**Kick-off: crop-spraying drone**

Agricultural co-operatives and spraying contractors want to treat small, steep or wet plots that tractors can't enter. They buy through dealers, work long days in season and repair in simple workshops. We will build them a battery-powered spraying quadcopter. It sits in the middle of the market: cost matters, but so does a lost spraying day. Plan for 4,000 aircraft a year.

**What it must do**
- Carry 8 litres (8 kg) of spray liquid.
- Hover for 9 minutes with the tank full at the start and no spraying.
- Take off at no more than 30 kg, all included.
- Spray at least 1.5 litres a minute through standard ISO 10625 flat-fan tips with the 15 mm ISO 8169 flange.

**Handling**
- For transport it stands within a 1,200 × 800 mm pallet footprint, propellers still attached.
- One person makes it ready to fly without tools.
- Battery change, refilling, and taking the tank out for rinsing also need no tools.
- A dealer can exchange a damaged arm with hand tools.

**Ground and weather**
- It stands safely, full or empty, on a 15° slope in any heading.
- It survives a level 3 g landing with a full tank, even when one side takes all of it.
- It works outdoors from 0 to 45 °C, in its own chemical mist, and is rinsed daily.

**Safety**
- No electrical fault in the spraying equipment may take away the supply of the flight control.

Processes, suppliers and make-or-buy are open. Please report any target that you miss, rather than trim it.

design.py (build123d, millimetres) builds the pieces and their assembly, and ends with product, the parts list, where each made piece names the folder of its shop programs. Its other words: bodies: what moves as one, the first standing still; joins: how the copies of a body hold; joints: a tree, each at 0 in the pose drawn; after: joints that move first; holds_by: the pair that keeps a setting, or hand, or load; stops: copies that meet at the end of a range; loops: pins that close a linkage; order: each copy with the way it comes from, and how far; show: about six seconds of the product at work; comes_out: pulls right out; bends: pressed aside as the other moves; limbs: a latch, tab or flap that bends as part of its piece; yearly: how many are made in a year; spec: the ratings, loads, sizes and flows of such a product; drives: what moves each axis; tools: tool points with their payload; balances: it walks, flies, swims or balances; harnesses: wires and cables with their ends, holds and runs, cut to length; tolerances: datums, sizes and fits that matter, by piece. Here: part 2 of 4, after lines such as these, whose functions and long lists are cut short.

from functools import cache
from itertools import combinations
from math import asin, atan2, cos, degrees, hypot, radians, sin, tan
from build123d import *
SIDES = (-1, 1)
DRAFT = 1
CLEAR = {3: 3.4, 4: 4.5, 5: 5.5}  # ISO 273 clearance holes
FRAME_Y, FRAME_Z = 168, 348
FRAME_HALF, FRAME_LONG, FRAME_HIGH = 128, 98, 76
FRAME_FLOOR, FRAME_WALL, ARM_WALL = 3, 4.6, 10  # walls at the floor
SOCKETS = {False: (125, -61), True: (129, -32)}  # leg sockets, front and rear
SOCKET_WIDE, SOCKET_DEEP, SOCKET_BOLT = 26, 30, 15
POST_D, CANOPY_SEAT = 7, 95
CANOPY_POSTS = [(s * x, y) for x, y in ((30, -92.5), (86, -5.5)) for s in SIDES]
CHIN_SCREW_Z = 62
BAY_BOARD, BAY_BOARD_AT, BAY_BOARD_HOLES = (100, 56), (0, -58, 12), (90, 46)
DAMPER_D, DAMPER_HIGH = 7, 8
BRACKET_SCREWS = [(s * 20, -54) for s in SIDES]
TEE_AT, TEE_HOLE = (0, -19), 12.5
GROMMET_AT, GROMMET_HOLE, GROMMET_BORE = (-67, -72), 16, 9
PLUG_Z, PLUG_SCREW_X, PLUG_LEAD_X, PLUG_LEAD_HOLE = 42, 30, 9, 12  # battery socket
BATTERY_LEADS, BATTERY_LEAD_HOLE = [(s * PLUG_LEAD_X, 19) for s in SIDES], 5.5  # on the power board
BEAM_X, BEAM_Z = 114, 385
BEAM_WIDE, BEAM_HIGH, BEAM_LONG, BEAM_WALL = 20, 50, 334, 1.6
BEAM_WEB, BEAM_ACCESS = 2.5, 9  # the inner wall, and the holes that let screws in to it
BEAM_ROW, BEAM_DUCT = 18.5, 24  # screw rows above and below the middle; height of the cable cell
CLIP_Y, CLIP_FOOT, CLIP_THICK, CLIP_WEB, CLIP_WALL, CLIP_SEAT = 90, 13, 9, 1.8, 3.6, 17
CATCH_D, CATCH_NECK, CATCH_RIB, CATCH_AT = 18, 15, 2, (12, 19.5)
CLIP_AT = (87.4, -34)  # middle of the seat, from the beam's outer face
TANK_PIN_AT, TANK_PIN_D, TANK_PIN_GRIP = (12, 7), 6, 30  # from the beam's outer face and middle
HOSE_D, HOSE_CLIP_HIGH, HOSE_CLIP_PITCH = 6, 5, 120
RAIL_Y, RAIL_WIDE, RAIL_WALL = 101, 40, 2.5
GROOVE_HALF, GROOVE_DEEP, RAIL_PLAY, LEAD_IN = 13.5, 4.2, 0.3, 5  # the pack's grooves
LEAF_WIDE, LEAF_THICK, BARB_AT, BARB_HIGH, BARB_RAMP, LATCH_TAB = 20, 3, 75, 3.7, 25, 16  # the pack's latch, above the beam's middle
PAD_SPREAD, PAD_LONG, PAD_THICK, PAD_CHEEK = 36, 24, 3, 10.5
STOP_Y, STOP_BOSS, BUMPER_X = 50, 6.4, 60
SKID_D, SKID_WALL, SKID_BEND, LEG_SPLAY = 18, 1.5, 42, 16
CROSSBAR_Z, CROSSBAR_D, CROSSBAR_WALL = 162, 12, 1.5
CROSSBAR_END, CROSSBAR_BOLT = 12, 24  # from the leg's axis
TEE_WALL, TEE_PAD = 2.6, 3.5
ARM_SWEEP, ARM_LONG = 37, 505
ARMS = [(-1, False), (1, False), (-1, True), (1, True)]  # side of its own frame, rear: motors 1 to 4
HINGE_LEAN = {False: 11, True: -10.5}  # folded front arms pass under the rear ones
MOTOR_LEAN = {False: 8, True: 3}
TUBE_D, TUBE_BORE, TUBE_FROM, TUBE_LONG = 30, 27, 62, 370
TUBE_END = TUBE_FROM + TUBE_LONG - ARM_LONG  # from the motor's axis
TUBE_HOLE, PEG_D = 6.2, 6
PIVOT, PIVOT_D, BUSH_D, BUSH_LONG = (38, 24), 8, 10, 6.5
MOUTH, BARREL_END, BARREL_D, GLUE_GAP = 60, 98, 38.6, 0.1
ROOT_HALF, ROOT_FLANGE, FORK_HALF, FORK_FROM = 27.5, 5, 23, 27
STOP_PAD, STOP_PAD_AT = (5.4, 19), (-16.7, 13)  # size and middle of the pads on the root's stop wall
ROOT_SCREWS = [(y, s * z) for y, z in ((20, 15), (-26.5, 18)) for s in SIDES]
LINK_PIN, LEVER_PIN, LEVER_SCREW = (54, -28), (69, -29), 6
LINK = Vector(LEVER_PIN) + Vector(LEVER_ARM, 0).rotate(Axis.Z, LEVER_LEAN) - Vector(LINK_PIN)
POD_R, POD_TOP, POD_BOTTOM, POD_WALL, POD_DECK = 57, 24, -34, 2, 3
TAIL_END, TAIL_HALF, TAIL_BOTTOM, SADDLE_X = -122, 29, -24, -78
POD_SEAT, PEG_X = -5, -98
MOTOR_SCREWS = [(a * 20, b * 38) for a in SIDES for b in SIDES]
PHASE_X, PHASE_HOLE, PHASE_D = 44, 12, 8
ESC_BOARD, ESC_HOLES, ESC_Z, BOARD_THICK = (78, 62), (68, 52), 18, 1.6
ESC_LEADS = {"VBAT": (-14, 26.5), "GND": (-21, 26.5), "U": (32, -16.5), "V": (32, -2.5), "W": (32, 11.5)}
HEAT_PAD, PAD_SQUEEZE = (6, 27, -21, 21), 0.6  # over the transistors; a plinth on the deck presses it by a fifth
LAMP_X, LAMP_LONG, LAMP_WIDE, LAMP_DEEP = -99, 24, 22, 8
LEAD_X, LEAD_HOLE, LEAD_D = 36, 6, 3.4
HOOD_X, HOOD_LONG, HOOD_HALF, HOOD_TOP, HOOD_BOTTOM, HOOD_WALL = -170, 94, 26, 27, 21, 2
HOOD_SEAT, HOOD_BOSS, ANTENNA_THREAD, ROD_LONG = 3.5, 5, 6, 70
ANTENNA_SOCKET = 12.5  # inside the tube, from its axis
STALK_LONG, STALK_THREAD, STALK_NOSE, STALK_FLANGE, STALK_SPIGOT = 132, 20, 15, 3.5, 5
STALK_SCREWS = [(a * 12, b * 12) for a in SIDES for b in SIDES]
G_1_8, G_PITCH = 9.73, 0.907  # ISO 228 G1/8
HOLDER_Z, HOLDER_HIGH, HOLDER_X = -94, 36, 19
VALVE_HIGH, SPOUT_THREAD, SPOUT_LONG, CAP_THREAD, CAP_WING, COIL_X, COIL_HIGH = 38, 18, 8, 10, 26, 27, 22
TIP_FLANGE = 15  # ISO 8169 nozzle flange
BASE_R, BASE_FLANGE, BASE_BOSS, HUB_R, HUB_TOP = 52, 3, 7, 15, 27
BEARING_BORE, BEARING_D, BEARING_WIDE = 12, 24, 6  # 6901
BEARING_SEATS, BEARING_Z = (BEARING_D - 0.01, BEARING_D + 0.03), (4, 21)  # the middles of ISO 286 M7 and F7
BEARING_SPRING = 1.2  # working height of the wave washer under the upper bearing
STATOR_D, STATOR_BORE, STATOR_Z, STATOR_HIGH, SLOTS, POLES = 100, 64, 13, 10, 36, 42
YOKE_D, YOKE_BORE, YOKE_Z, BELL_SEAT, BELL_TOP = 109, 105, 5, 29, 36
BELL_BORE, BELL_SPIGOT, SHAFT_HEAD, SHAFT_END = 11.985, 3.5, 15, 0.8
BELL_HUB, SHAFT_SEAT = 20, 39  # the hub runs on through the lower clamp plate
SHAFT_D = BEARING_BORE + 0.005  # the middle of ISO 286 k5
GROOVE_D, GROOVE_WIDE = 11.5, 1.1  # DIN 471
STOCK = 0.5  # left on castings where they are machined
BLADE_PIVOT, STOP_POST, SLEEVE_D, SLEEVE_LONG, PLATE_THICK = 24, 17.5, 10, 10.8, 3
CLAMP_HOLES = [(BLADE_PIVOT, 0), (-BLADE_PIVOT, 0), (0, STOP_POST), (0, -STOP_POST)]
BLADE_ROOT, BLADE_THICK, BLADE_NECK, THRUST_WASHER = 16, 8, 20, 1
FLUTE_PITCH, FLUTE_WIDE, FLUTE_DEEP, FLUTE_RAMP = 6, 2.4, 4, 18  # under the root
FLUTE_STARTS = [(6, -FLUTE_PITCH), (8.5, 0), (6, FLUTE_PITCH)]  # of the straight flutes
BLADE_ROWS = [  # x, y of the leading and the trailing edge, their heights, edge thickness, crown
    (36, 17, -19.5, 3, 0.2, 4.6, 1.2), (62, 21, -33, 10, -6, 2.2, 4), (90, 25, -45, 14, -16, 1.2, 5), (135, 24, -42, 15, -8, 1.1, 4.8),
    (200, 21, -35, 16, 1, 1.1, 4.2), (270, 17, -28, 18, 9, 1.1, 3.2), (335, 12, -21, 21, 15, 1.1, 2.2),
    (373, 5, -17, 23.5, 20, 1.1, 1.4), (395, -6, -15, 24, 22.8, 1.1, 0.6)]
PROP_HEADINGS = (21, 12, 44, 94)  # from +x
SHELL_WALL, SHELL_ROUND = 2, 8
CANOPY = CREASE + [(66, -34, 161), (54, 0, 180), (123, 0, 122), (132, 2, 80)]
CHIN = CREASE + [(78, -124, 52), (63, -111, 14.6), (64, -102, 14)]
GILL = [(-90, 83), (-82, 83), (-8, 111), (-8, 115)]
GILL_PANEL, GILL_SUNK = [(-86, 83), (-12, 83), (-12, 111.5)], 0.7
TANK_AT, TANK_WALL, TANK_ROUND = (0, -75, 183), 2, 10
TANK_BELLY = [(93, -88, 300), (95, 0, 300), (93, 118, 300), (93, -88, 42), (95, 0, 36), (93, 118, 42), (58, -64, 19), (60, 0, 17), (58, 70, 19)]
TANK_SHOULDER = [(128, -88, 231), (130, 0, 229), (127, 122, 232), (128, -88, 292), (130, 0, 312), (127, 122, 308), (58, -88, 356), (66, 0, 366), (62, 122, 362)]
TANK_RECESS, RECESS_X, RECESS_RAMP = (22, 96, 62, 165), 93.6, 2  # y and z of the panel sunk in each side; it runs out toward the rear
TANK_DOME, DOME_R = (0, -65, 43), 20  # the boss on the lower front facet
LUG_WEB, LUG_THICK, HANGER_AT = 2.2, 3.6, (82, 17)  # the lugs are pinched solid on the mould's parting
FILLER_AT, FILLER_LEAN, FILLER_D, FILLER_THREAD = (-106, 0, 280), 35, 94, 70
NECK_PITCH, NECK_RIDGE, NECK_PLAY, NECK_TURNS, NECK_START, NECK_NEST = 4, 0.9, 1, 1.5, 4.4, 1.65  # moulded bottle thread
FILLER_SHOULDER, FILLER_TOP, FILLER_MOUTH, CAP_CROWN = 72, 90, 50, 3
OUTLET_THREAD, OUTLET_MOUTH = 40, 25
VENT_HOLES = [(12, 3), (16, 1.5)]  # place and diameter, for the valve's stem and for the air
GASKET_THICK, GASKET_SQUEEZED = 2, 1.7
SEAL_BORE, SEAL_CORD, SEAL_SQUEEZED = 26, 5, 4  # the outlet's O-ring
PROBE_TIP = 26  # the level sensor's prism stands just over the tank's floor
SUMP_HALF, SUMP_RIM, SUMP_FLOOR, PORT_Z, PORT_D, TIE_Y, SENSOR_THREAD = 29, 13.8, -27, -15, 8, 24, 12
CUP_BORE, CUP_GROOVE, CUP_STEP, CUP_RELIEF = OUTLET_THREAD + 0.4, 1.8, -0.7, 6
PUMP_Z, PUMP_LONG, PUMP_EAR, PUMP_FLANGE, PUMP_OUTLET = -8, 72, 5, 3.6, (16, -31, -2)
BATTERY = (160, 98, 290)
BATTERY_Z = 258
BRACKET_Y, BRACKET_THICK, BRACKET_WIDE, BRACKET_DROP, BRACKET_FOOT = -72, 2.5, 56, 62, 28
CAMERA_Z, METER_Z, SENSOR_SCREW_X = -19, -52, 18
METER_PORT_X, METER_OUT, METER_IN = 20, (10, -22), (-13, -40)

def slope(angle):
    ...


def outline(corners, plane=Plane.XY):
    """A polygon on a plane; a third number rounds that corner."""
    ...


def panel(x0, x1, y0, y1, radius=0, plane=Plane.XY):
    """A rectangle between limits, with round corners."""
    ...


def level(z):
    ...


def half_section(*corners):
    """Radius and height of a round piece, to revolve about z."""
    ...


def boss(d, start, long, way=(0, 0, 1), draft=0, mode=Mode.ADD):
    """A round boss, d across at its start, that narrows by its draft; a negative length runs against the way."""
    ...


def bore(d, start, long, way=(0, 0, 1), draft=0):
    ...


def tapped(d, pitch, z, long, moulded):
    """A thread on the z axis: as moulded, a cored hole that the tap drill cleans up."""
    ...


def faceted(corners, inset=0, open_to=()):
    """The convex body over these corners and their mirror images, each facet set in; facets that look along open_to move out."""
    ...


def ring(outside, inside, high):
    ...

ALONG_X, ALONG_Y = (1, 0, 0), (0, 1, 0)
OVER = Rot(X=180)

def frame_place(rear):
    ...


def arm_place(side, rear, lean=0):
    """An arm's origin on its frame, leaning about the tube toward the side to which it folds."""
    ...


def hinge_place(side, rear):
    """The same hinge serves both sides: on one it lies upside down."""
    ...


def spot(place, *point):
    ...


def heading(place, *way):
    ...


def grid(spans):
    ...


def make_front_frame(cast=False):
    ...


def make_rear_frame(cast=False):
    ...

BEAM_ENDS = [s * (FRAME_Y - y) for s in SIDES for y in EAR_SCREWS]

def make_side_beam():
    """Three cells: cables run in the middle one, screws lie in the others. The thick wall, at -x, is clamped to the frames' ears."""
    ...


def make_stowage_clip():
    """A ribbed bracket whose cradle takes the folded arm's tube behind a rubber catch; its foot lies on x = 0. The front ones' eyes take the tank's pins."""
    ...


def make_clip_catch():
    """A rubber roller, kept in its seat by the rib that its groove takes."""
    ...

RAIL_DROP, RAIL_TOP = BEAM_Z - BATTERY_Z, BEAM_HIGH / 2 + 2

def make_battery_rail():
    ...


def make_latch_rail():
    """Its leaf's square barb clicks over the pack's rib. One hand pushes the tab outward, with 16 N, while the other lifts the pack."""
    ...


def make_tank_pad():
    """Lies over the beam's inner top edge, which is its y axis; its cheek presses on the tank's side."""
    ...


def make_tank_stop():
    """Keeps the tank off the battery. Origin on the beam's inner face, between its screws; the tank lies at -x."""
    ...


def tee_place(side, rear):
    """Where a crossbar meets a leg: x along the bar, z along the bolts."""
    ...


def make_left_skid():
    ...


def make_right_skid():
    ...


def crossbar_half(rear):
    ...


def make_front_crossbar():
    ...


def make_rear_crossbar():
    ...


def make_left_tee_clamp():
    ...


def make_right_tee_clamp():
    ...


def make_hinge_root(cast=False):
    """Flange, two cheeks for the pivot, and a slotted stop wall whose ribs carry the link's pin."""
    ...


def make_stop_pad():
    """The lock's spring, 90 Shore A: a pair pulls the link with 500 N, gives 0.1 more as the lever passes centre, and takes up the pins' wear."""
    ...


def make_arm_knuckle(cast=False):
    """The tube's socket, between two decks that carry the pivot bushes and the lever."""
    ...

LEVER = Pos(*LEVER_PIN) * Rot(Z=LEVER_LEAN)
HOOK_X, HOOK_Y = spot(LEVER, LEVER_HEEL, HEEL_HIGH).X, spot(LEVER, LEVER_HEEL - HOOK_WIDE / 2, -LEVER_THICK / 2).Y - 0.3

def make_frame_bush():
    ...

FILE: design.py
def make_nozzle_stalk(moulded=False):
    end, thread = -STALK_LONG, STALK_THREAD / 2
    with BuildPart() as part:
        revolve(half_section((0, STALK_SPIGOT), (7.8, STALK_SPIGOT), (8, 0), (21.5, 0), (21.4, -STALK_FLANGE, 1), (11.3, -STALK_FLANGE, 1.5), (thread + 0.1, end), (7.8, end), (6.6, -3, 1), (0, -3)), Axis.Z)
        tapped(G_1_8, G_PITCH, STALK_SPIGOT, -8, moulded)
        for x, y in STALK_SCREWS:
            bore(CLEAR[3], (x, y, 0), -STALK_FLANGE, draft=-1)
        if not moulded:
            revolve(half_section((thread - 0.8, end), (thread, end + 0.8), (thread, end + STALK_NOSE), (15, end + STALK_NOSE), (15, end)), Axis.Z, mode=Mode.SUBTRACT)
    return part.part


def make_lead_holder():
    """A soft sleeve on the stalk, with a pocket that holds the valve's lead."""
    with BuildPart() as part:
        boss(26, (0, 0, 0), HOLDER_HIGH, draft=-0.6)
        extrude(panel(9, HOLDER_X + 8, -8, 8, 4, level(HOLDER_HIGH)), -HOLDER_HIGH, taper=0.6)
        bore(20.3, (0, 0, 0), HOLDER_HIGH, draft=-0.55)
        bore(11, (HOLDER_X, 0, HOLDER_HIGH), 4 - HOLDER_HIGH, draft=0.6)
        bore(LEAD_D, (HOLDER_X, 0, 0), 4, draft=-0.6)
    return part.part


def make_nozzle_cap(moulded=False):
    """Origin at the spout's end; it draws the tip and its gasket up to it. Its wings turn under the valve's coil."""
    seat = -GASKET_SQUEEZED - 2
    with BuildPart() as part:
        boss(24, (0, 0, 7), seat - 9.5, draft=DRAFT)
        extrude(panel(-CAP_WING, CAP_WING, -2, 2, 0, level(7)), seat - 9.5, taper=2)
        with PolarLocations(11.5, 8, 22.5):
            boss(3, (0, 0, 7), seat - 8, draft=DRAFT)
        bore(TIP_FLANGE + 0.4, (0, 0, seat), 7 - seat, draft=-DRAFT)
        if not moulded:
            bore(SPOUT_THREAD, (0, 0, 7), -CAP_THREAD)
        bore(10.6, (0, 0, seat), -3, draft=DRAFT)
    return part.part


# ---------------------------------------------------------------- motor and propeller

def make_motor_base(cast=False):
    """Flange, stator seat and bearing hub. The lower bearing is fixed and takes the thrust; the upper one slides into its seat, and is bonded there under a wave washer's preload."""
    seat, top, (bearing, sliding) = STATOR_BORE / 2, STATOR_Z + STATOR_HIGH, (d / 2 for d in BEARING_SEATS)
    low, high = BEARING_Z[0] + BEARING_WIDE, BEARING_Z[1] - BEARING_SPRING
    with BuildPart() as part:
        revolve(half_section((bearing - 0.3, -STOCK), (BASE_R, -STOCK), (BASE_R - 0.1, BASE_FLANGE), (seat + 2.4, BASE_FLANGE, 1), (seat + 2.1, STATOR_Z + STOCK), (seat + 0.6, STATOR_Z + STOCK), (seat + 0.3, top),
                             (seat - 2, top), (seat - 2.7, BASE_FLANGE, 1), (HUB_R + 0.8, BASE_FLANGE, 1), (HUB_R, HUB_TOP - STOCK), (bearing - 0.3, HUB_TOP - STOCK), (bearing - 0.6, high + STOCK),
                             (bearing - 1.6, high + STOCK), (bearing - 2.1, low - STOCK), (bearing - 0.8, low - STOCK)), Axis.Z)
        with PolarLocations(0, 6):
            add(extrude(panel(HUB_R - 1, seat - 1, -1.6, 1.6, 0, level(1)), 17, taper=2, mode=Mode.PRIVATE))
        for x, y in MOTOR_SCREWS:
            boss(9.5, (x, y, 1), BASE_BOSS - 1, draft=3)
        bore(PHASE_HOLE, (PHASE_X, 0, -STOCK), BASE_FLANGE + STOCK, draft=-3)
        if not cast:
            split(bisect_by=Plane.XY)
            revolve(panel(seat, seat + 5, STATOR_Z, top + 1, 0, Plane.XZ), Axis.Z, mode=Mode.SUBTRACT)
            revolve(half_section((0, 0), (bearing + 0.5, 0), (bearing, 0.5), (bearing, low), (0, low)), Axis.Z, mode=Mode.SUBTRACT)
            revolve(half_section((0, high), (sliding, high), (sliding, HUB_TOP - 1), (sliding + 1, HUB_TOP), (0, HUB_TOP)), Axis.Z, mode=Mode.SUBTRACT)
            with Locations(MOTOR_SCREWS):
                Hole(2)
    return part.part


def make_motor_bell(cast=False):
    """The vented rotor cap: a spigot for the magnet ring, a hub for the shaft, a pad for the propeller."""
    spigot, rim, low = YOKE_BORE / 2 - 0.02, YOKE_D / 2, BELL_SEAT - BELL_SPIGOT
    with BuildPart() as part:
        revolve(half_section((5.7, HUB_TOP - STOCK), (7.6, HUB_TOP - STOCK), (7.7, HUB_TOP + 1), (10, HUB_TOP + 1), (10.3, BELL_TOP - 3, 1), (29, BELL_TOP - 3), (spigot - 2.6, BELL_SEAT + 1, 1), (spigot - 2.3, low),
                             (spigot + 0.3, low), (spigot + STOCK, BELL_SEAT - STOCK), (rim, BELL_SEAT - STOCK), (rim - 0.1, BELL_SEAT + 3.5, 1), (30, BELL_TOP - 0.6), (29, BELL_TOP + STOCK),
                             (BELL_HUB / 2 + STOCK, BELL_TOP + STOCK), (BELL_HUB / 2 + 0.3, SHAFT_SEAT + STOCK), (5.2, SHAFT_SEAT + STOCK)), Axis.Z)
        for x, y in CLAMP_HOLES:
            boss(10, (x, y, BELL_TOP - 1), -7, draft=3)
        with PolarLocations(40, 12, 15):
            bore(13, (0, 0, BELL_TOP), -8, draft=-3)
        if not cast:
            split(bisect_by=level(SHAFT_SEAT), keep=Keep.BOTTOM)
            revolve(panel(BELL_HUB / 2, rim, BELL_TOP, SHAFT_SEAT + 1, 0, Plane.XZ), Axis.Z, mode=Mode.SUBTRACT)
            revolve(panel(spigot, rim + 1, low - 1, BELL_SEAT, 0, Plane.XZ), Axis.Z, mode=Mode.SUBTRACT)
            bore(20, (0, 0, HUB_TOP), -2)
            Hole(BELL_BORE / 2)
            bore(BELL_BORE + 1, (0, 0, SHAFT_SEAT), -1, draft=45)
            with Locations(CLAMP_HOLES):
                Hole(2.5)
    return part.part


def make_motor_shaft():
    r, groove, head = SHAFT_D / 2, BEARING_Z[0], SHAFT_HEAD / 2
    with BuildPart() as part:
        revolve(half_section((0, SHAFT_END), (r - 0.5, SHAFT_END), (r, SHAFT_END + 0.5), (r, groove - GROOVE_WIDE), (GROOVE_D / 2, groove - GROOVE_WIDE), (GROOVE_D / 2, groove), (r, groove),
                             (r, SHAFT_SEAT), (head, SHAFT_SEAT), (head, SHAFT_SEAT + 2.5), (0, SHAFT_SEAT + 2.5)), Axis.Z)
    return part.part


PLATE_CORNERS = [(a * x, b * y, r) for a, b, turn in ((1, 1, 1), (-1, 1, -1), (-1, -1, 1), (1, -1, -1)) for x, y, r in ((BLADE_PIVOT + 13, 10, 10), (6, STOP_POST + 7, 8))[::turn]]
PLATE_PILOT = BELL_HUB + 0.2


def make_clamp_plate():
    with BuildPart() as part:
        extrude(outline(PLATE_CORNERS), PLATE_THICK)
        Hole(PLATE_PILOT / 2)
        with Locations(CLAMP_HOLES):
            Hole(CLEAR[5] / 2)
    return part.part


SLEEVE_BORE = 5.2


def make_clamp_sleeve():
    with BuildPart() as part:
        add(ring(SLEEVE_D, SLEEVE_BORE, SLEEVE_LONG))
        chamfer(part.edges().filter_by(GeomType.CIRCLE).group_by(SortBy.RADIUS)[-1].sort_by(Axis.Z)[-1], 0.4)
    return part.part


def blade_section(hand, x, lead, trail, high, low, edge, crown):
    """A flat-bottomed aerofoil, whose blunt edges have draft."""
    nose, tail, lean = Vector(x, hand * lead, high), Vector(x, hand * trail, low), hand * edge * slope(2)
    start, end = nose + (0, -lean, edge), tail + (0, lean, edge)
    shares = ((0, 0), (0.1, 0.62), (0.32, 1), (0.65, 0.7), (1, 0))
    back = Edge.make_spline([start + (end - start) * along + Vector(0, 0, crown * share) for along, share in shares], parameters=[along for along, _ in shares])
    return Face(Wire([Edge.make_line(tail, nose), Edge.make_line(nose, start), back, Edge.make_line(end, tail)]))


def blade(hand):
    """About its pivot. It pulls at the eye's half height, and the bore is narrowest on the solid side. A rotor's two blades are paired by weight, to 0.2 g."""
    with BuildPart() as flutes:
        with BuildSketch(level(FLUTE_DEEP)):
            SlotCenterPoint((2 * BLADE_NECK, 0), (0, 0), 4 * FLUTE_PITCH + FLUTE_WIDE)
            SlotCenterPoint((2 * BLADE_NECK, 0), (0, 0), 4 * FLUTE_PITCH - FLUTE_WIDE, mode=Mode.SUBTRACT)
            for x, y in FLUTE_STARTS:
                SlotCenterPoint((2 * BLADE_NECK, y), (x, y), FLUTE_WIDE)
        extrude(amount=-BLADE_THICK, taper=-2)
        split(bisect_by=Plane((BLADE_NECK, 0, FLUTE_DEEP), z_dir=(slope(FLUTE_RAMP), 0, 1)), keep=Keep.BOTTOM)
    with BuildPart() as part:
        with BuildSketch():
            SlotCenterPoint((BLADE_NECK, 0), (0, 0), 2 * BLADE_ROOT)
        extrude(amount=BLADE_THICK, taper=2)
        split(bisect_by=Plane((0.4 - BLADE_ROOT, 0, 0), z_dir=(1, 0, -slope(0.6))))  # a flat for the gate
        split(bisect_by=Plane.YZ.offset(BLADE_NECK), keep=Keep.BOTTOM)
        loft([blade_section(hand, *row) for row in [(BLADE_NECK, BLADE_ROOT, -BLADE_ROOT, 0, 0, BLADE_THICK, 0)] + BLADE_ROWS])
        bore(SLEEVE_D + 0.2, (0, 0, BLADE_THICK), -BLADE_THICK, draft=-0.5)
        add(flutes.part, mode=Mode.SUBTRACT)
    return part.part


def make_ccw_propeller_blade():
    return blade(1)


def make_cw_propeller_blade():
    return blade(-1)


# ---------------------------------------------------------------- shells

@cache
def shell_body(chin, inset):
    """The outside or inside of canopy or chin, with round edges; it runs on past the open sides."""
    corners, open_to = (CHIN, [ALONG_Y, (0, 0, 1)]) if chin else (CANOPY, [(0, 0, -1)])
    return faceted(corners, SHELL_ROUND, open_to).offset_3d([], SHELL_ROUND - inset)


def gill(side):
    """The room of a slanted vent, and of the sunk panel under it."""
    slot, sunk = (extrude(outline(corners, Plane.YZ.offset(side * 105)), side * 80, mode=Mode.PRIVATE) for corners in (GILL, GILL_PANEL))
    return slot + (sunk - shell_body(False, GILL_SUNK))


def make_canopy():
    with BuildPart() as part:
        add(faceted(CANOPY))
        add(shell_body(False, SHELL_WALL), mode=Mode.SUBTRACT)
        for x, y in CANOPY_POSTS:
            boss(10.4, (x, y, CANOPY_SEAT), 90, draft=-0.6)
        add(shell_body(False, 0), mode=Mode.INTERSECT)
        for x, y in CANOPY_POSTS:
            bore(6.6, (x, y, CANOPY_SEAT + SHELL_WALL), 90, draft=-0.6)
            bore(CLEAR[3] + 0.4, (x, y, CANOPY_SEAT), SHELL_WALL)
        for s in SIDES:
            add(gill(s), mode=Mode.SUBTRACT)
    return part.part


CHIN_SEAT = CHIN_SCREW_Z * slope(DRAFT) - FRAME_LONG - 0.05


def make_chin():
    with BuildPart() as part:
        add(faceted(CHIN))
        add(shell_body(True, 0), mode=Mode.INTERSECT)
        add(shell_body(True, SHELL_WALL), mode=Mode.SUBTRACT)
        for x, _ in CANOPY_POSTS[:2]:
            boss(10.4, (x, CHIN_SEAT, CHIN_SCREW_Z), -40, ALONG_Y, -DRAFT)
            bore(6.6, (x, CHIN_SEAT - SHELL_WALL, CHIN_SCREW_Z), -40, ALONG_Y, -DRAFT)
            bore(CLEAR[3], (x, CHIN_SEAT, CHIN_SCREW_Z), -SHELL_WALL, ALONG_Y)
        split(bisect_by=Plane(CHIN[0], z_dir=(Vector(CHIN[0]) - CHIN[2]).cross(Vector(ALONG_X))))
    return part.part


def make_sensor_bracket():
    """Origin under the floor, in the plane of the face that carries camera and flow meter."""
    t = BRACKET_THICK
    with BuildPart() as part:
        extrude(outline([(BRACKET_FOOT, 0), (0, 0, 2 * t), (0, -BRACKET_DROP), (t, -BRACKET_DROP), (t, -t, t), (BRACKET_FOOT, -t)], Plane.YZ), BRACKET_WIDE / 2, both=True)
        for x, y in BRACKET_SCREWS:
            bore(CLEAR[4], (x, y - BRACKET_Y, 0), -t)
        for s in SIDES:
            for z in (CAMERA_Z, METER_Z):
                bore(CLEAR[3], (s * SENSOR_SCREW_X, 0, z), t, ALONG_Y)
    return part.part


# ---------------------------------------------------------------- tank

FILLER = Pos(FILLER_AT) * Rot(Y=-FILLER_LEAN)
NECK_CLOCK = Rot(Z=90)  # the threads end where the mould's halves pull straight off
PIN_LUG = (BEAM_X + BEAM_WIDE / 2 + TANK_PIN_AT[0], BEAM_Z + TANK_PIN_AT[1] - TANK_AT[2])
TANK_LUGS = [[(PIN_LUG[0] + x, PIN_LUG[1] + z, *r) for x, z, *r in ((-10, -10, 8), (10, -10, 8), (10, 20, 20), (-7, 62), (-10, 62))],  # from the shoulder down to its pin
             [(HANGER_AT[0] + x, HANGER_AT[1] + z, *r) for x, z, *r in ((-22, 4), (-8, -7, 5), (8, -7, 5), (8, 20))]]  # over the pump
LUG_HOLES = [(s * x, z, d) for s in SIDES for (x, z), d in ((PIN_LUG, TANK_PIN_D + 2), (HANGER_AT, 5))]  # with play for the moulding's scatter


def creases(body):
    """The long edges at which two faces meet at an angle."""
    normals = {}
    for face in body.faces():
        for edge in face.edges().filter_by(lambda e: e.length > 20):
            normals.setdefault(edge, []).append(face.normal_at(edge.position_at(0.5)))
    return [edge for edge, sides in normals.items() if sides[0].get_angle(sides[-1]) > 30]


def neck_thread(r, way, start):
    """The ridge of a bottle thread, from a depth under the neck's rim downward; it stands out of a neck (1) or into a cap (-1)."""
    z, tip = -start - NECK_TURNS * NECK_PITCH, 1.1 - NECK_RIDGE * slope(30)
    with BuildPart() as part:
        ridge = half_section((r - way * 0.35, z - 1.3), (r + way * (NECK_RIDGE - 0.05), z - tip), (r + way * NECK_RIDGE, z + tip), (r - way * 0.35, z + 1.3))
        sweep(ridge, Edge.make_helix(NECK_PITCH, NECK_TURNS * NECK_PITCH, r, (0, 0, z)), is_frenet=True)
    return part.part


@cache
def tank_body(inset):
    """The tank's outside, or with an inset its inside."""
    with BuildPart() as part:
        for corners in (TANK_BELLY, TANK_SHOULDER):
            add(faceted(corners, TANK_ROUND).offset_3d([], TANK_ROUND - inset))
        wide, neck, step = FILLER_D / 2 - inset, FILLER_THREAD / 2 - inset, FILLER_SHOULDER - inset
        spout = half_section((0, inset - 30), (wide - 22, inset - 30), (wide, 8, 20 - inset), (wide, step, 6 - inset), (neck, step, 2.5 + inset), (neck, FILLER_TOP - inset, 3 - inset), (0, FILLER_TOP - inset))
        add(FILLER * Rot(Z=30) * revolve(spout, Axis.Z, mode=Mode.PRIVATE))
        revolve(half_section((0, inset), (OUTLET_THREAD / 2 - inset, inset, 3 - inset / 2), (OUTLET_THREAD / 2 - inset, 30), (0, 30)), Axis.Z)
        fillet(creases(part.part), 4 + inset)
        y0, y1, z0, z1 = TANK_RECESS
        for s in SIDES:
            loft([panel(y0 - flare, y1 + flare, z0 - flare, z1 + flare, 4 + flare, Plane.YZ.offset(s * (RECESS_X - inset + flare / RECESS_RAMP))) for flare in (0, 3 * RECESS_RAMP)], ruled=True, mode=Mode.SUBTRACT)
        with Locations(TANK_DOME):
            Sphere(DOME_R - inset)
        if not inset:
            for s in SIDES:
                for corners in TANK_LUGS:
                    extrude(outline([(s * x, *rest) for x, *rest in corners], Plane.XZ), LUG_WEB / 2, both=True)
                for x, z, d in LUG_HOLES:
                    boss(d + 8.5, (x, 0, z), s * LUG_THICK / 2, ALONG_Y, 20)
            add(FILLER * Pos(Z=FILLER_TOP) * NECK_CLOCK * neck_thread(neck, 1, NECK_START))
            add(OVER * NECK_CLOCK * neck_thread(OUTLET_THREAD / 2, 1, NECK_START))
    return part.part


def make_tank():
    with BuildPart() as part:
        add(tank_body(0))
        add(tank_body(TANK_WALL), mode=Mode.SUBTRACT)
        bore(OUTLET_MOUTH, (0, 0, 0), 5)
        bore(FILLER_MOUTH, spot(FILLER, 0, 0, FILLER_TOP), -5, heading(FILLER, 0, 0, 1))
        for x, z, d in LUG_HOLES:
            bore(d, (x, -LUG_THICK / 2, z), LUG_THICK, ALONG_Y)
    return part.part


def make_filler_cap():
    """Origin on the filler's rim. A valve under the small hole lets air in as the tank drains, and no liquid out."""
    top, skirt = GASKET_SQUEEZED + CAP_CROWN, -14.5
    with BuildPart() as part:
        revolve(half_section((0, top), (FILLER_THREAD / 2 + 3.5, top, 2), (FILLER_THREAD / 2 + 3.9, skirt), (0, skirt)), Axis.Z)
        with PolarLocations(FILLER_THREAD / 2 + 3.5, 16):
            boss(4.5, (0, 0, skirt), 15, draft=DRAFT)
        extrude(panel(-26, 26, -1.6, 1.6, 1.2, level(top)), 6, taper=2)
        bore(FILLER_THREAD + 2 * NECK_PLAY, (0, 0, GASKET_SQUEEZED), -20, draft=-0.7)
        add(NECK_CLOCK * neck_thread(FILLER_THREAD / 2 + NECK_PLAY + 0.1, -1, NECK_START + NECK_NEST))
        for y, d in VENT_HOLES:
            bore(d, (0, y, GASKET_SQUEEZED), CAP_CROWN, draft=DRAFT)
    return part.part


def make_filler_gasket():
    return ring(FILLER_THREAD + 1.6, FILLER_MOUTH + 2, GASKET_THICK)


def make_sump(moulded=False):
    """Screws on the tank's outlet until its two pump flanges stand square. The pumps, bolted to the tank's lugs, then keep it from turning."""
    cup, seat = OUTLET_THREAD / 2 + 3.8, -SEAL_SQUEEZED
    with BuildPart() as part:
        revolve(half_section((0, SUMP_RIM), (cup, SUMP_RIM), (cup, CUP_STEP - 2.5), (cup - 3.5, seat - 2.3), (16, seat - 3), (16, SUMP_FLOOR, 2), (0, SUMP_FLOOR)), Axis.Z)
        for s in SIDES:
            extrude(panel(s * (SUMP_HALF - PUMP_FLANGE), s * (SUMP_HALF + 4), SUMP_FLOOR, 1, 0, Plane.XZ), TIE_Y + 6, both=True, taper=0.6)
            extrude(panel(s * 12, s * (SUMP_HALF - 1), PORT_Z + 4, PORT_Z + 7, 0, Plane.XZ), TIE_Y + 3, both=True, taper=0.6)
        boss(PORT_D + 5, (1 - SUMP_HALF, 0, PORT_Z), 2 * SUMP_HALF - 2, ALONG_X)
        Box(2 * SUMP_HALF, 100, 100, mode=Mode.INTERSECT)
        bore(CUP_BORE - 1, (0, 0, CUP_STEP), 20, draft=-DRAFT)
        bore(SEAL_BORE + 2 * SEAL_CORD + 0.6, (0, 0, seat), 5, draft=-DRAFT)
        bore(OUTLET_MOUTH + 1, (0, 0, seat), SUMP_FLOOR + 4.5 - seat, draft=DRAFT)
        tapped(SENSOR_THREAD, 1, SUMP_FLOOR, 5, moulded)
        for s in SIDES:
            bore(PORT_D, (s * SUMP_HALF, 0, PORT_Z), -s * 18, ALONG_X, 0.6)
            for t in () if moulded else SIDES:
                bore(CLEAR[4], (s * SUMP_HALF, t * TIE_Y, PORT_Z), -s * 4, ALONG_X)
        if not moulded:
            bore(CUP_BORE, (0, 0, CUP_STEP), 20)
            r, flank = CUP_BORE / 2 + NECK_RIDGE, CUP_GROOVE / 2 + 1.2 * slope(30)
            groove = half_section((r, -CUP_GROOVE / 2), (r, CUP_GROOVE / 2), (r - 1.2, flank), (r - 1.2, -flank))
            turn = sweep(groove, Edge.make_helix(NECK_PITCH, NECK_PITCH, r), is_frenet=True, mode=Mode.PRIVATE)
            for i in range(-1, 3):
                add(Pos(Z=NECK_START + NECK_NEST + i * NECK_PITCH) * Rot(Z=180) * NECK_CLOCK * turn, mode=Mode.SUBTRACT)
            bore(2 * r + 0.2, (0, 0, CUP_STEP), CUP_RELIEF)
    return part.part


# ---------------------------------------------------------------- boards

def board(size, holes, leads=(), lead_hole=0):
    with BuildPart() as part:
        with BuildSketch():
            RectangleRounded(*size, 3)
            with Locations(grid(holes)):
                Circle(1.6, mode=Mode.SUBTRACT)
        extrude(amount=BOARD_THICK)
        for x, y in leads:
            bore(lead_hole, (x, y, 0), BOARD_THICK)
    return part.part


def make_flight_board():
    return board(BAY_BOARD, BAY_BOARD_HOLES)


def make_power_board():
    return board(BAY_BOARD, BAY_BOARD_HOLES, BATTERY_LEADS, BATTERY_LEAD_HOLE)


def make_speed_controller():
    return board(ESC_BOARD, ESC_HOLES, ESC_LEADS.values(), 3)


def make_thermal_pad():
    with BuildPart() as part:
        extrude(panel(*HEAT_PAD), POD_TOP - POD_DECK - ESC_Z)
    return part.part


# ---------------------------------------------------------------- bought parts

def hexagon(flats, z):
    with BuildSketch(level(z)) as flat:
        RegularPolygon(flats / 2, 6, major_radius=False)
    return flat.sketch


@cache
def make_cap_screw(d, long):
    """ISO 4762"""
    head, key = {3: (5.5, 2.5), 4: (7, 3), 5: (8.5, 4)}[d]
    with BuildPart() as part:
        revolve(half_section((0, -long), (0.38 * d, -long), (d / 2, 0.12 * d - long), (d / 2, 0), (head / 2, 0), (head / 2, 0.9 * d), (0.45 * head, d), (0, d)), Axis.Z)
        extrude(hexagon(key, d), -0.55 * d, mode=Mode.SUBTRACT)
    return part.part


def make_propeller_screw():
    """ISO 7380 M5x25"""
    with BuildPart() as part:
        revolve(half_section((0, -25), (1.9, -25), (2.5, -24.4), (2.5, 0), (4.75, 0), (4.75, 0.4), (4.3, 1.1), (1.9, 2.75), (0, 2.75)), Axis.Z)
        extrude(hexagon(3, 2.75), -1.65, mode=Mode.SUBTRACT)
    return part.part


@cache
def make_tapping_screw(d, long):
    with BuildPart() as part:
        revolve(half_section((0, -long), (0.2 * d, -long), (d / 2, 0.8 * d - long), (d / 2, 0), (0.96 * d, 0), (0.96 * d, 0.75 * d, 0.4 * d), (0, 0.75 * d)), Axis.Z)
        with BuildSketch(level(0.75 * d)):
            Rectangle(d, 0.2 * d)
            Rectangle(0.2 * d, d)
        extrude(amount=-0.4 * d, mode=Mode.SUBTRACT)
    return part.part


@cache
def make_lock_nut(d):
    """ISO 10511"""
    flats, body, high = {3: (5.5, 2.4, 4), 4: (7, 3.2, 5), 6: (10, 5.2, 7)}[d]
    with BuildPart() as part:
        extrude(hexagon(flats, 0), body)
        boss(0.94 * flats, (0, 0, body), high - body, draft=15)
        Hole(d / 2)
    return part.part


@cache
def make_shoulder_screw(d, long):
    """ISO 7379; the shoulder ends on z = 0."""
    thread, threaded, head, high, key = {6: (5, 9.5, 10, 4.5, 3), 8: (6, 11, 13, 5.5, 4)}[d]
    with BuildPart() as part:
        revolve(half_section((0, -threaded), (thread / 2 - 0.5, -threaded), (thread / 2, 0.5 - threaded), (thread / 2, 0), (d / 2 - 0.2, 0), (d / 2, 0.4), (d / 2, long), (head / 2, long),
                             (head / 2, long + high, 0.5), (0, long + high)), Axis.Z)
        extrude(hexagon(key, long + high), -high / 2, mode=Mode.SUBTRACT)
    return part.part


def make_pivot_bush():
    with BuildPart() as part:
        revolve(half_section((PIVOT_D / 2 + 0.03, 1), (7.5, 1), (7.5, 0), (BUSH_D / 2, 0), (BUSH_D / 2, 0.8 - BUSH_LONG), (BUSH_D / 2 - 0.4, -BUSH_LONG), (PIVOT_D / 2 + 0.03, -BUSH_LONG)), Axis.Z)
    return part.part


def make_arm_tube():
    """In the pod's coordinates; cross-drilled for the pod's peg and for the antenna's socket."""
    with BuildPart() as part:
        boss(TUBE_D, (TUBE_END, 0, 0), -TUBE_LONG, ALONG_X)
        bore(TUBE_BORE, (TUBE_END, 0, 0), -TUBE_LONG, ALONG_X)
        with Locations((PEG_X, 0), (HOOD_X, 0)):
            Hole(TUBE_HOLE / 2)
    return part.part


def make_tank_pin():
    """Its knob seats on z = 0; a sprung ball near the tip keeps it in."""
    r, tip = TANK_PIN_D / 2, -TANK_PIN_GRIP - 7
    with BuildPart() as part:
        revolve(half_section((0, tip), (r - 0.9, tip), (r, tip + 0.9), (r, 0), (6.5, 0), (6.5, 1.5), (3.5, 4), (3.5, 9), (8, 12), (8, 15, 1.5), (0, 15)), Axis.Z)
        with Locations((r - 0.7, 0, -TANK_PIN_GRIP - 1.25)):
            Sphere(1.25)
    return part.part


def make_board_damper():
    with BuildPart() as part:
        revolve(half_section((1.5, -6), (1.5, 0), (DAMPER_D / 2, 0), (DAMPER_D / 2, DAMPER_HIGH), (1.5, DAMPER_HIGH), (1.5, 2.5), (0, 2.5), (0, -6)), Axis.Z)
    return part.part


def make_hanger_washer():
    """ISO 7089 M4"""
    return ring(9, 4.3, 0.8)


def make_bearing_spring():
    """The room that its three waves fill, at working height."""
    return ring(BEARING_D - 0.4, 20, BEARING_SPRING)


def make_bearing_inner():
    return ring(15.8, BEARING_BORE, BEARING_WIDE)


def make_bearing_outer():
    with BuildPart() as part:
        add(ring(BEARING_D, 16.4, BEARING_WIDE))
        chamfer(part.edges().filter_by(GeomType.CIRCLE).group_by(SortBy.RADIUS)[-1], 0.3)
    return part.part


def make_circlip():
    with BuildPart() as part:
        with BuildSketch():
            Circle(7.6)
            with Locations((7.6, 2.2), (7.6, -2.2)):
                Circle(1.7)
                Circle(0.8, mode=Mode.SUBTRACT)
            Circle(GROOVE_D / 2, mode=Mode.SUBTRACT)
            Rectangle(12, 1.2, align=(Align.MIN, Align.CENTER), mode=Mode.SUBTRACT)
        extrude(amount=1)
    return part.part


def make_stator():
    """Laminated core with a coil on each tooth."""
    with BuildPart() as part:
        with BuildSketch(level(STATOR_Z)):
            Circle(STATOR_BORE / 2 + 4)
            with PolarLocations(42, SLOTS):
                Rectangle(14, 3)
            with PolarLocations(STATOR_D / 2 - 0.8, SLOTS):
                Rectangle(1.4, 6.4)
            Circle(STATOR_BORE / 2 + 0.02, mode=Mode.SUBTRACT)
        extrude(amount=STATOR_HIGH)
        with PolarLocations(42.5, SLOTS):
            with Locations((0, 0, STATOR_Z + STATOR_HIGH / 2)):
                Box(11, 6, STATOR_HIGH + 6)
    return part.part


def make_magnet_ring():
    with BuildPart() as part:
        with Locations((0, 0, YOKE_Z)):
            add(ring(YOKE_D, YOKE_BORE, BELL_SEAT - YOKE_Z))
        with BuildSketch(level(STATOR_Z - 1)):
            with PolarLocations(STATOR_D / 2 + 1.7, POLES):
                Rectangle(2.4, 6.2)
        extrude(amount=STATOR_HIGH + 2)
    return part.part


def make_thrust_washer():
    return ring(24, SLEEVE_D + 0.3, THRUST_WASHER)


def make_wave_washer():
    """The room that its three waves fill, at working height."""
    return ring(16, SLEEVE_D + 0.2, SLEEVE_LONG - BLADE_THICK - 2 * THRUST_WASHER)


def make_lamp():
    with BuildPart() as part:
        extrude(panel(-8, 8, -7, 7, 2), 4)
    return part.part


def grommet(hole, cable, wall):
    with BuildPart() as part:
        lip = hole / 2 + 1.2
        revolve(half_section((cable / 2, -1.5), (lip, -1.5, 0.7), (lip, 0), (hole / 2, 0), (hole / 2, wall), (lip, wall), (lip, wall + 1.5, 0.7), (cable / 2, wall + 1.5)), Axis.Z)
    return part.part


def make_phase_bush():
    return grommet(PHASE_HOLE, PHASE_D, POD_DECK + BASE_FLANGE)


def make_lead_grommet():
    return grommet(LEAD_HOLE, LEAD_D, POD_WALL)


def make_floor_grommet():
    return grommet(GROMMET_HOLE, GROMMET_BORE, FRAME_FLOOR)


STUD_LONG = HOOD_BOSS + HOOD_WALL


def make_rod_antenna():
    with BuildPart() as part:
        revolve(half_section((0, -STUD_LONG), (ANTENNA_THREAD / 2, -STUD_LONG), (ANTENNA_THREAD / 2, 0), (5, 0), (3.4, 9), (2.8, ROD_LONG, 2), (0, ROD_LONG)), Axis.Z)
        boss(4, (0, 0, 0), ANTENNA_SOCKET - HOOD_BOTTOM - HOOD_BOSS)
    return part.part


def make_satellite_antenna():
    with BuildPart() as part:
        revolve(half_section((0, -STUD_LONG), (ANTENNA_THREAD / 2, -STUD_LONG), (ANTENNA_THREAD / 2, 0), (8, 0), (9, -4.5), (19, -4.5), (18, 3, 2), (0, 3)), Axis.Z)
        boss(4, (0, 0, 0), ANTENNA_SOCKET - HOOD_TOP - HOOD_BOSS)
    return part.part


def make_blanking_plug():
    with BuildPart() as part:
        boss(ANTENNA_THREAD, (0, 0, 0), -6)
        boss(10, (0, 0, 0), 1.5, draft=20)
        extrude(hexagon(3, 1.5), -3, mode=Mode.SUBTRACT)
    return part.part


ELBOW_AXIS, ELBOW_REACH = 14, 21

def make_hose_elbow():
    with BuildPart() as part:
        extrude(hexagon(13, 0), 5)
        boss(G_1_8, (0, 0, 0), -6)
        revolve(half_section((0, 5), (6.4, 5), (6.4, ELBOW_AXIS + 6.4, 3), (0, ELBOW_AXIS + 6.4)), Axis.Z)
        boss(12, (0, 0, ELBOW_AXIS), ELBOW_REACH - 2.5, ALONG_X)
        boss(10, (0, 0, ELBOW_AXIS), ELBOW_REACH, ALONG_X)
        bore(4.2, (0, 0, -6), ELBOW_AXIS + 8.5)
        bore(4, (0, 0, ELBOW_AXIS), ELBOW_REACH, ALONG_X)
    return part.part


TEE_STEM = 20


def make_hose_tee():
    """Its hexagon seats on z = 0; the stem goes down through the floor."""
    with BuildPart() as part:
        extrude(hexagon(15, 0), 5)
        boss(12, (0, 0, ELBOW_AXIS), -ELBOW_AXIS - 12)
        boss(10, (0, 0, 0), -TEE_STEM)
        boss(12.8, (2.5 - ELBOW_REACH, 0, ELBOW_AXIS), 2 * ELBOW_REACH - 5, ALONG_X)
        boss(10, (-ELBOW_REACH, 0, ELBOW_AXIS), 2 * ELBOW_REACH, ALONG_X)
        bore(4, (0, 0, ELBOW_AXIS), -ELBOW_AXIS - TEE_STEM)
        bore(4.2, (-ELBOW_REACH, 0, ELBOW_AXIS), 2 * ELBOW_REACH, ALONG_X)
    return part.part


def make_tank_bumper():
    with BuildPart() as part:
        boss(16, (0, 0, 0), -5, draft=14.5)
    return part.part


def make_vent_valve():
    """Its umbrella lies under z = 0, over the air hole; the stem's barb stands on the cap."""
    r = VENT_HOLES[0][1] / 2
    with BuildPart() as part:
        revolve(half_section((0, -1.6), (6, -0.4), (6, 0), (r, 0), (r, CAP_CROWN), (r + 0.6, CAP_CROWN), (r - 0.5, CAP_CROWN + 2), (0, CAP_CROWN + 2)), Axis.Z)
    return part.part


def make_hose_clip():
    with BuildPart() as part:
        extrude(panel(-7.5, 7.5, -9, 9, 2), 1.6)
        boss(HOSE_D + 2.6, (0, -4, HOSE_CLIP_HIGH), 8, ALONG_Y)
        bore(HOSE_D, (0, -4, HOSE_CLIP_HIGH), 8, ALONG_Y)
        extrude(panel(-1.8, 1.8, -5, 5, 0, level(HOSE_CLIP_HIGH)), HOSE_D, mode=Mode.SUBTRACT)
    return part.part


def make_tee_nut():
    with BuildPart() as part:
        extrude(hexagon(17, 0), 4)
        Hole(6)
    return part.part


def make_nozzle_valve():
    """Origin at the stalk's end; drawn open."""
    foot = -VALVE_HIGH
    with BuildPart() as part:
        revolve(half_section((0, 10), (13, 10), (18.5, 1, 3), (17, -20, 3), (12, foot), (SPOUT_THREAD / 2, foot), (SPOUT_THREAD / 2, foot - SPOUT_LONG), (0, foot - SPOUT_LONG)), Axis.Z)
        extrude(outline([(8, foot + 8), (8, foot + 0.5), (COIL_X + 6, foot + 0.5, 2), (COIL_X + 6, foot + COIL_HIGH, 2), (COIL_X - 7, foot + COIL_HIGH, 2), (COIL_X - 7, foot + 8, 2)], Plane.XZ), 8, both=True)
        bore(STALK_THREAD, (0, 0, -GASKET_SQUEEZED), 12)
        Hole(2.5)
    return part.part


def make_stalk_gasket():
    return ring(STALK_THREAD - 0.2, 13, GASKET_THICK)


def make_tip_gasket():
    return ring(TIP_FLANGE, 7, GASKET_THICK)


def make_spray_tip():
    with BuildPart() as part:
        revolve(half_section((2.5, 0), (TIP_FLANGE / 2, 0), (TIP_FLANGE / 2, -2), (5, -2), (5, -8, 2), (0.5, -8), (0.5, -6), (2.5, -4)), Axis.Z)
        extrude(outline([(0, -6.5), (1, -8), (-1, -8)], Plane.YZ), 6, both=True, mode=Mode.SUBTRACT)
    return part.part


def pump(side):
    """Origin on the sump's flange; the outlet looks forward, and a hanger over the motor lies on the tank's lug."""
    (x, y, z), u, v = PUMP_OUTLET, HANGER_AT[0] - SUMP_HALF, HANGER_AT[1]
    with BuildPart() as part:
        extrude(panel(-19, 19, PUMP_Z - 19, PUMP_Z + 18, 7, Plane.YZ), side * 30)
        extrude(panel(-TIE_Y - 6, TIE_Y + 6, PORT_Z - 6, PORT_Z + 6, 5, Plane.YZ), side * PUMP_EAR)
        loft([panel(-half, half, PUMP_Z + 17 - 2 * half, PUMP_Z + 17, half - 2, Plane.YZ.offset(side * end)) for end, half in ((30, 17.5), (PUMP_LONG, 11))])
        hanger = [(-20, -16), (-20, -3, 2), (-4, 6, 2), (12, 12, 3), (16, -16)]
        extrude(outline([(side * (u + a), v + b, *r) for a, b, *r in hanger], Plane.XZ.offset(LUG_THICK / 2)), LUG_THICK)
        bore(CLEAR[4], (side * u, 0, v), -2 * LUG_THICK, ALONG_Y)
        boss(12, (side * x, 0, z), y, ALONG_Y)
        bore(PORT_D, (0, 0, PORT_Z), side * 12, ALONG_X)
        bore(24, (side * 10, 0, PUMP_Z), side * 12, ALONG_X)
        bore(4, (side * x, 0, z), y, ALONG_Y)
        bore(13.6, (0, 0, PORT_Z), side * 1.15, ALONG_X)
        for s in SIDES:
            bore(CLEAR[4], (0, s * TIE_Y, PORT_Z), side * PUMP_EAR, ALONG_X)
    return part.part


def make_left_pump():
    return pump(1)


def make_right_pump():
    return pump(-1)


def make_pump_seal():
    with BuildPart() as part:
        Torus(5.75, 0.75)
    return part.part


def make_outlet_seal():
    with BuildPart() as part:
        Torus((SEAL_BORE + SEAL_CORD) / 2, SEAL_CORD / 2)
    return part.part


def make_level_sensor():
    """Its probe reaches up through the sump and the tank's neck."""
    tip = PROBE_TIP - SUMP_FLOOR
    with BuildPart() as part:
        extrude(hexagon(17, 0), -6)
        revolve(half_section((0, 0), (SENSOR_THREAD / 2, 0), (SENSOR_THREAD / 2, 6), (4, 6), (4, tip - 4), (0.3, tip), (0, tip)), Axis.Z)
    return part.part


def make_camera():
    """Its back lies on y = 0: a lens between two lamps."""
    with BuildPart() as part:
        extrude(panel(-49, 49, -17, 17, 7, Plane.XZ), 40, taper=3)
        boss(26, (0, -40, 0), -4, ALONG_Y, 10)
        bore(18, (0, -44, 0), 2, ALONG_Y, 40)
        with BuildSketch(Plane.XZ.offset(40)):
            with GridLocations(58, 0, 2, 1):
                SlotOverall(24, 13, rotation=90)
        extrude(amount=-1.5, mode=Mode.SUBTRACT)
        for s in SIDES:
            bore(3, (s * SENSOR_SCREW_X, 0, 0), -10, ALONG_Y)
    return part.part


def make_flow_meter():
    """Its back lies on y = 0: two channels, in from below and out to the rear."""
    with BuildPart() as part:
        extrude(panel(-30, 30, -32, 13, 5, Plane.XZ), 26)
        for s in SIDES:
            x = s * METER_PORT_X
            boss(11, (x, *METER_IN), 12)
            boss(11, (x, *METER_OUT), -12, ALONG_Y)
            bore(4.2, (x, *METER_IN), METER_OUT[1] - METER_IN[1] + 3)
            bore(4, (x, *METER_OUT), METER_IN[0] - METER_OUT[0], ALONG_Y)
            bore(3, (s * SENSOR_SCREW_X, 0, 0), -10, ALONG_Y)
    return part.part


PLUG_TOP, PLUG_DEEP = 12, 16


def make_battery_socket():
    """In the rear frame's coordinates, lowered by PLUG_Z: two sprung, floating contacts, whose leads pass through the wall."""
    back = [(-(PLUG_Z + z) * slope(DRAFT), z) for z in (PLUG_TOP, -16)]
    with BuildPart() as part:
        extrude(outline(back + [(PLUG_DEEP, -16, 3), (PLUG_DEEP, PLUG_TOP, 1)], Plane.YZ), PLUG_SCREW_X + 8, both=True)
        for s in SIDES:
            boss(PLUG_LEAD_HOLE - 1, (s * PLUG_LEAD_X, 0, 0), -7, ALONG_Y)
            bore(CLEAR[4], (s * PLUG_SCREW_X, -2, 0), 20, ALONG_Y)
            bore(8.5, (s * PLUG_SCREW_X, 4, 0), 20, ALONG_Y)
            extrude(panel(s * 2.5, s * 21.5, 5.8, 12.2, 0, level(PLUG_TOP)), -16, mode=Mode.SUBTRACT)
    return part.part


def make_battery():
    """Origin under its middle: flared grooves for the rails, each with a rib for a latch, a handle, and a nose with two blades."""
    wide, deep, high = BATTERY
    nose, blades = FRAME_Z + PLUG_Z + PLUG_TOP + 1.5 - BATTERY_Z, FRAME_Y - 9 - RAIL_Y
    groove = [(GROOVE_HALF + LEAD_IN, 0), (GROOVE_HALF, 2 * LEAD_IN), (GROOVE_HALF, high - 40)]
    with BuildPart() as part:
        extrude(panel(-wide / 2, wide / 2, -deep / 2, deep / 2, 8), high - 28)
        chamfer(part.edges().group_by(Axis.Z)[-1] + part.edges().group_by(Axis.Z)[0], LEAD_IN)
        extrude(outline([(-62, high - 30), (-52, high, 8), (52, high, 8), (62, high - 30), (48, high - 30), (43, high - 9, 4), (-43, high - 9, 4), (-48, high - 30)], Plane.XZ), 11, both=True)
        extrude(panel(-40, 40, 0, blades + 5, 3, level(nose)), 40)
        for s in SIDES:
            extrude(outline([(t * y, z) for t in SIDES for y, z in groove[::t]], Plane.YZ.offset(s * wide / 2)), GROOVE_DEEP, both=True, mode=Mode.SUBTRACT)
            crest, ramp = RAIL_DROP + BARB_AT - RAIL_PLAY, GROOVE_DEEP / slope(BARB_RAMP)
            extrude(outline([(s * (wide / 2 - under), crest + z) for under, z in ((GROOVE_DEEP, 0), (0, 0), (0, -3), (GROOVE_DEEP, -3 - ramp))], Plane.XZ), 9, both=True)
            extrude(panel(s * 4, s * 20, blades - 2, blades + 2, 0, level(nose)), -15)
    return part.part


# ---------------------------------------------------------------- places

def pointing(at, way):
    """A screw whose head bears at this point and whose shank points this way."""
    return Plane(at, z_dir=-Vector(way)).location


def within(outer, inner):
    return [a * b for a in outer for b in inner]


UP, DOWN, AHEAD = (0, 0, 1), (0, 0, -1), (0, -1, 0)
FRAMES = [frame_place(rear) for rear in (False, True)]
FRONT, REAR = FRAMES
HINGES = [frame_place(rear) * hinge_place(side, rear) for side, rear in ARMS]
PIVOTS = [frame_place(rear) * arm_place(side, rear, HINGE_LEAN[rear]) * Pos(PIVOT[0], side * PIVOT[1]) for side, rear in ARMS]
LEVERS = within(HINGES, [LEVER])
HOOKS = [frame_place(rear) * arm_place(side, rear, HINGE_LEAN[rear]) * Pos(X=HOOK_X) * Rot(Z=90 - 90 * side) for side, rear in ARMS]
LINKS = within(HINGES, [Pos(*LINK_PIN) * Rot(Z=degrees(atan2(LINK.Y, LINK.X)))])
PODS = [frame_place(rear) * arm_place(side, rear, MOTOR_LEAN[rear]) * Pos(X=ARM_LONG) for side, rear in ARMS]
HOODS = within(PODS, [Pos(X=HOOD_X)])
HOOD_CROWNS = within(HOODS, [Pos(Z=HOOD_TOP + HOOD_BOSS)])
HOOD_KEELS = within(HOODS, [OVER * Pos(Z=HOOD_BOTTOM + HOOD_BOSS)])
CONTROLLERS = within(PODS, [Pos(Z=ESC_Z) * OVER])
LENSES = within(PODS, [Pos(LAMP_X, 0, TAIL_BOTTOM + POD_WALL)])
STALKS = within(PODS, [Pos(Z=POD_BOTTOM)])
ELBOWS = within(STALKS, [Pos(Z=STALK_SPIGOT) * Rot(Z=180)])
VALVES = within(STALKS, [Pos(Z=-STALK_LONG)])
SPOUTS = within(VALVES, [Pos(Z=-VALVE_HIGH - SPOUT_LONG)])
GASKET_UNDER = Pos(Z=-(GASKET_THICK + GASKET_SQUEEZED) / 2)
MOTORS = within(PODS, [Pos(Z=POD_TOP)])
ROTORS = [motor * Rot(Z=degrees(atan2(*tuple(heading(motor.inverse() * Rot(Z=angle), 1, 0, 0))[1::-1]))) for motor, angle in zip(MOTORS, PROP_HEADINGS)]
CLAMP_Z = BELL_TOP + PLATE_THICK
BLADES = within(ROTORS, [Rot(Z=turn) * Pos(BLADE_PIVOT, 0, CLAMP_Z + THRUST_WASHER) for turn in (0, 180)])
LEGS = [(side, rear) for rear in (False, True) for side in SIDES]
TEES = [tee_place(*corner) for corner in LEGS]
BEAM_IN, BEAM_OUT = BEAM_X - BEAM_WIDE / 2, BEAM_X + BEAM_WIDE / 2
ROWS = [BEAM_Z + row * BEAM_ROW for row in SIDES]
CLIPS = [Plane((side * BEAM_OUT, end * CLIP_Y, BEAM_Z), (side, 0, 0), (0, side * end, 0)).location for side, end in ((-1, -1), (1, -1), (1, 1), (-1, 1))]
RAILS = [Plane((s * BEAM_IN, RAIL_Y, BEAM_Z), (0, -s, 0), (-s, 0, 0)).location for s in SIDES]
SOCKET_FACE = SOCKET_WIDE / 2 - (SOCKET_BOLT - 3) * slope(DRAFT)
LEG_BOLTS = [frame_place(rear) * pointing((side * SOCKETS[rear][0], SOCKETS[rear][1], -SOCKET_BOLT), ALONG_Y) for side, rear in LEGS]
DUCTS = within(FRAMES, [Rot(X=DRAFT) * Pos(s * BEAM_X, 0, BEAM_Z - FRAME_Z) * Rot(X=-90) for s in SIDES])
LIDS = within(FRAMES, [Pos(Z=FRAME_HIGH)])
BOARDS = [FRONT * Pos(BAY_BOARD_AT) * Pos(Z=DAMPER_HIGH), REAR * Pos(BAY_BOARD_AT)]
BAY_TEES = within(FRAMES, [Pos(*TEE_AT, FRAME_FLOOR)])
HOSE_CLIPS = [Pos(-BEAM_X, i * HOSE_CLIP_PITCH, BEAM_Z - BEAM_HIGH / 2) * Rot(Y=180) for i in (-1, 0, 1)]
BRACKET = FRONT * Pos(Y=BRACKET_Y)
CAMERA, METER = BRACKET * Pos(Z=CAMERA_Z), BRACKET * Pos(Z=METER_Z)
TANK = Pos(TANK_AT)
CAP = TANK * FILLER * Pos(Z=FILLER_TOP)
PUMPS = [TANK * Pos(X=side * SUMP_HALF) for side in SIDES]
PUMP_BOLTS = [pump * Plane((0, t * TIE_Y, PORT_Z), ALONG_Y, (s, 0, 0)).location for s, pump in zip(SIDES, PUMPS) for t in SIDES]
HANGERS = [TANK * pointing((s * HANGER_AT[0], -LUG_THICK / 2, HANGER_AT[1]), ALONG_Y) for s in SIDES]
TANK_PINS = [TANK * pointing((s * PIN_LUG[0], LUG_THICK / 2, PIN_LUG[1]), AHEAD) for s in SIDES]
PLUG = REAR * Pos(Z=PLUG_Z)


def copies(piece, places, *inner):
    return [place * piece for place in (within(places, inner) if inner else places)]


if __name__ == "__main__":
    assembly = Compound(children=[
        FRONT * make_front_frame(),  # Front frame-1
        REAR * make_rear_frame(),  # Rear frame-1
        *copies(make_side_beam(), [Pos(s * BEAM_X, 0, BEAM_Z) * Rot(Y=90 - 90 * s) for s in SIDES]),  # Side beam
        *copies(make_cap_screw(5, 10), [pointing((s * (BEAM_IN + BEAM_WEB), y, z), (-s, 0, 0)) for s in SIDES for y in BEAM_ENDS for z in ROWS]),  # Beam screw
        *copies(make_stowage_clip(), CLIPS),  # Stowage clip
        *copies(make_clip_catch(), CLIPS, Pos(*CLIP_AT) * Pos(*CATCH_AT)),  # Clip catch
        *copies(make_tapping_screw(3.9, 32), CLIPS, *[pointing((-BEAM_WIDE, row * BEAM_ROW, 0), ALONG_X) for row in SIDES]),  # Clip screw
        RAILS[0] * make_battery_rail(),  # Battery rail-1
        RAILS[1] * make_latch_rail(),  # Latch rail-1
        *copies(make_tapping_screw(3.9, 32), [pointing((s * BEAM_OUT, RAIL_Y, z), (-s, 0, 0)) for s in SIDES for z in ROWS]),  # Rail screw
        *copies(make_tank_pad(), [Pos(s * BEAM_IN, TANK_AT[1] + t * PAD_SPREAD, BEAM_Z + BEAM_HIGH / 2) * Rot(Z=90 - 90 * s) for s in SIDES for t in SIDES]),  # Tank pad
        *copies(make_tank_stop(), [Plane((s * BEAM_IN, STOP_Y, BEAM_Z), ALONG_Y, (-s, 0, 0)).location for s in SIDES]),  # Tank stop
        *copies(make_tapping_screw(3.9, 32), [pointing((s * BEAM_OUT, STOP_Y, z), (-s, 0, 0)) for s in SIDES for z in ROWS]),  # Stop screw
        *copies(make_tank_bumper(), [FRONT * Rot(X=DRAFT) * pointing((s * BUMPER_X, 0, BEAM_Z - FRAME_Z), ALONG_Y) for s in SIDES]),  # Tank bumper
        Location() * make_left_skid(),  # Left skid-1
        Location() * make_right_skid(),  # Right skid-1
        *copies(make_cap_screw(4, 35), LEG_BOLTS, Pos(Z=SOCKET_FACE)),  # Leg bolt
        *copies(make_lock_nut(4), LEG_BOLTS, OVER * Pos(Z=SOCKET_FACE)),  # Leg nut
        TEES[0] * Pos(X=crossbar_half(False) + CROSSBAR_END) * make_front_crossbar(),  # Front crossbar-1
        TEES[2] * Pos(X=crossbar_half(True) + CROSSBAR_END) * make_rear_crossbar(),  # Rear crossbar-1
        *copies(make_left_tee_clamp(), TEES),  # Left tee clamp
        *copies(make_right_tee_clamp(), TEES, OVER),  # Right tee clamp
        *copies(make_cap_screw(3, 30), TEES, Pos(Z=SKID_D / 2 + TEE_PAD)),  # Tee bolt
        *copies(make_cap_screw(3, 25), TEES, Pos(CROSSBAR_BOLT, 0, CROSSBAR_D / 2 + TEE_PAD)),  # Crossbar bolt
        *copies(make_lock_nut(3), TEES, OVER * Pos(Z=SKID_D / 2 + TEE_PAD), OVER * Pos(CROSSBAR_BOLT, 0, CROSSBAR_D / 2 + TEE_PAD)),  # Crossbar nut
        *copies(make_hinge_root(), HINGES),  # Hinge root
        *copies(make_cap_screw(5, 14), HINGES, *[pointing((ROOT_FLANGE, *at), (-1, 0, 0)) for at in ROOT_SCREWS]),  # Root screw
        *copies(make_stop_pad(), HINGES, *[Pos(MOUTH - GASKET_SQUEEZED, STOP_PAD_AT[0], s * STOP_PAD_AT[1]) * Plane.YZ.location for s in SIDES]),  # Stop pad
        *copies(make_frame_bush(), HINGES, Rot(Y=90)),  # Frame bush
        *copies(make_arm_knuckle(), HINGES),  # Arm knuckle
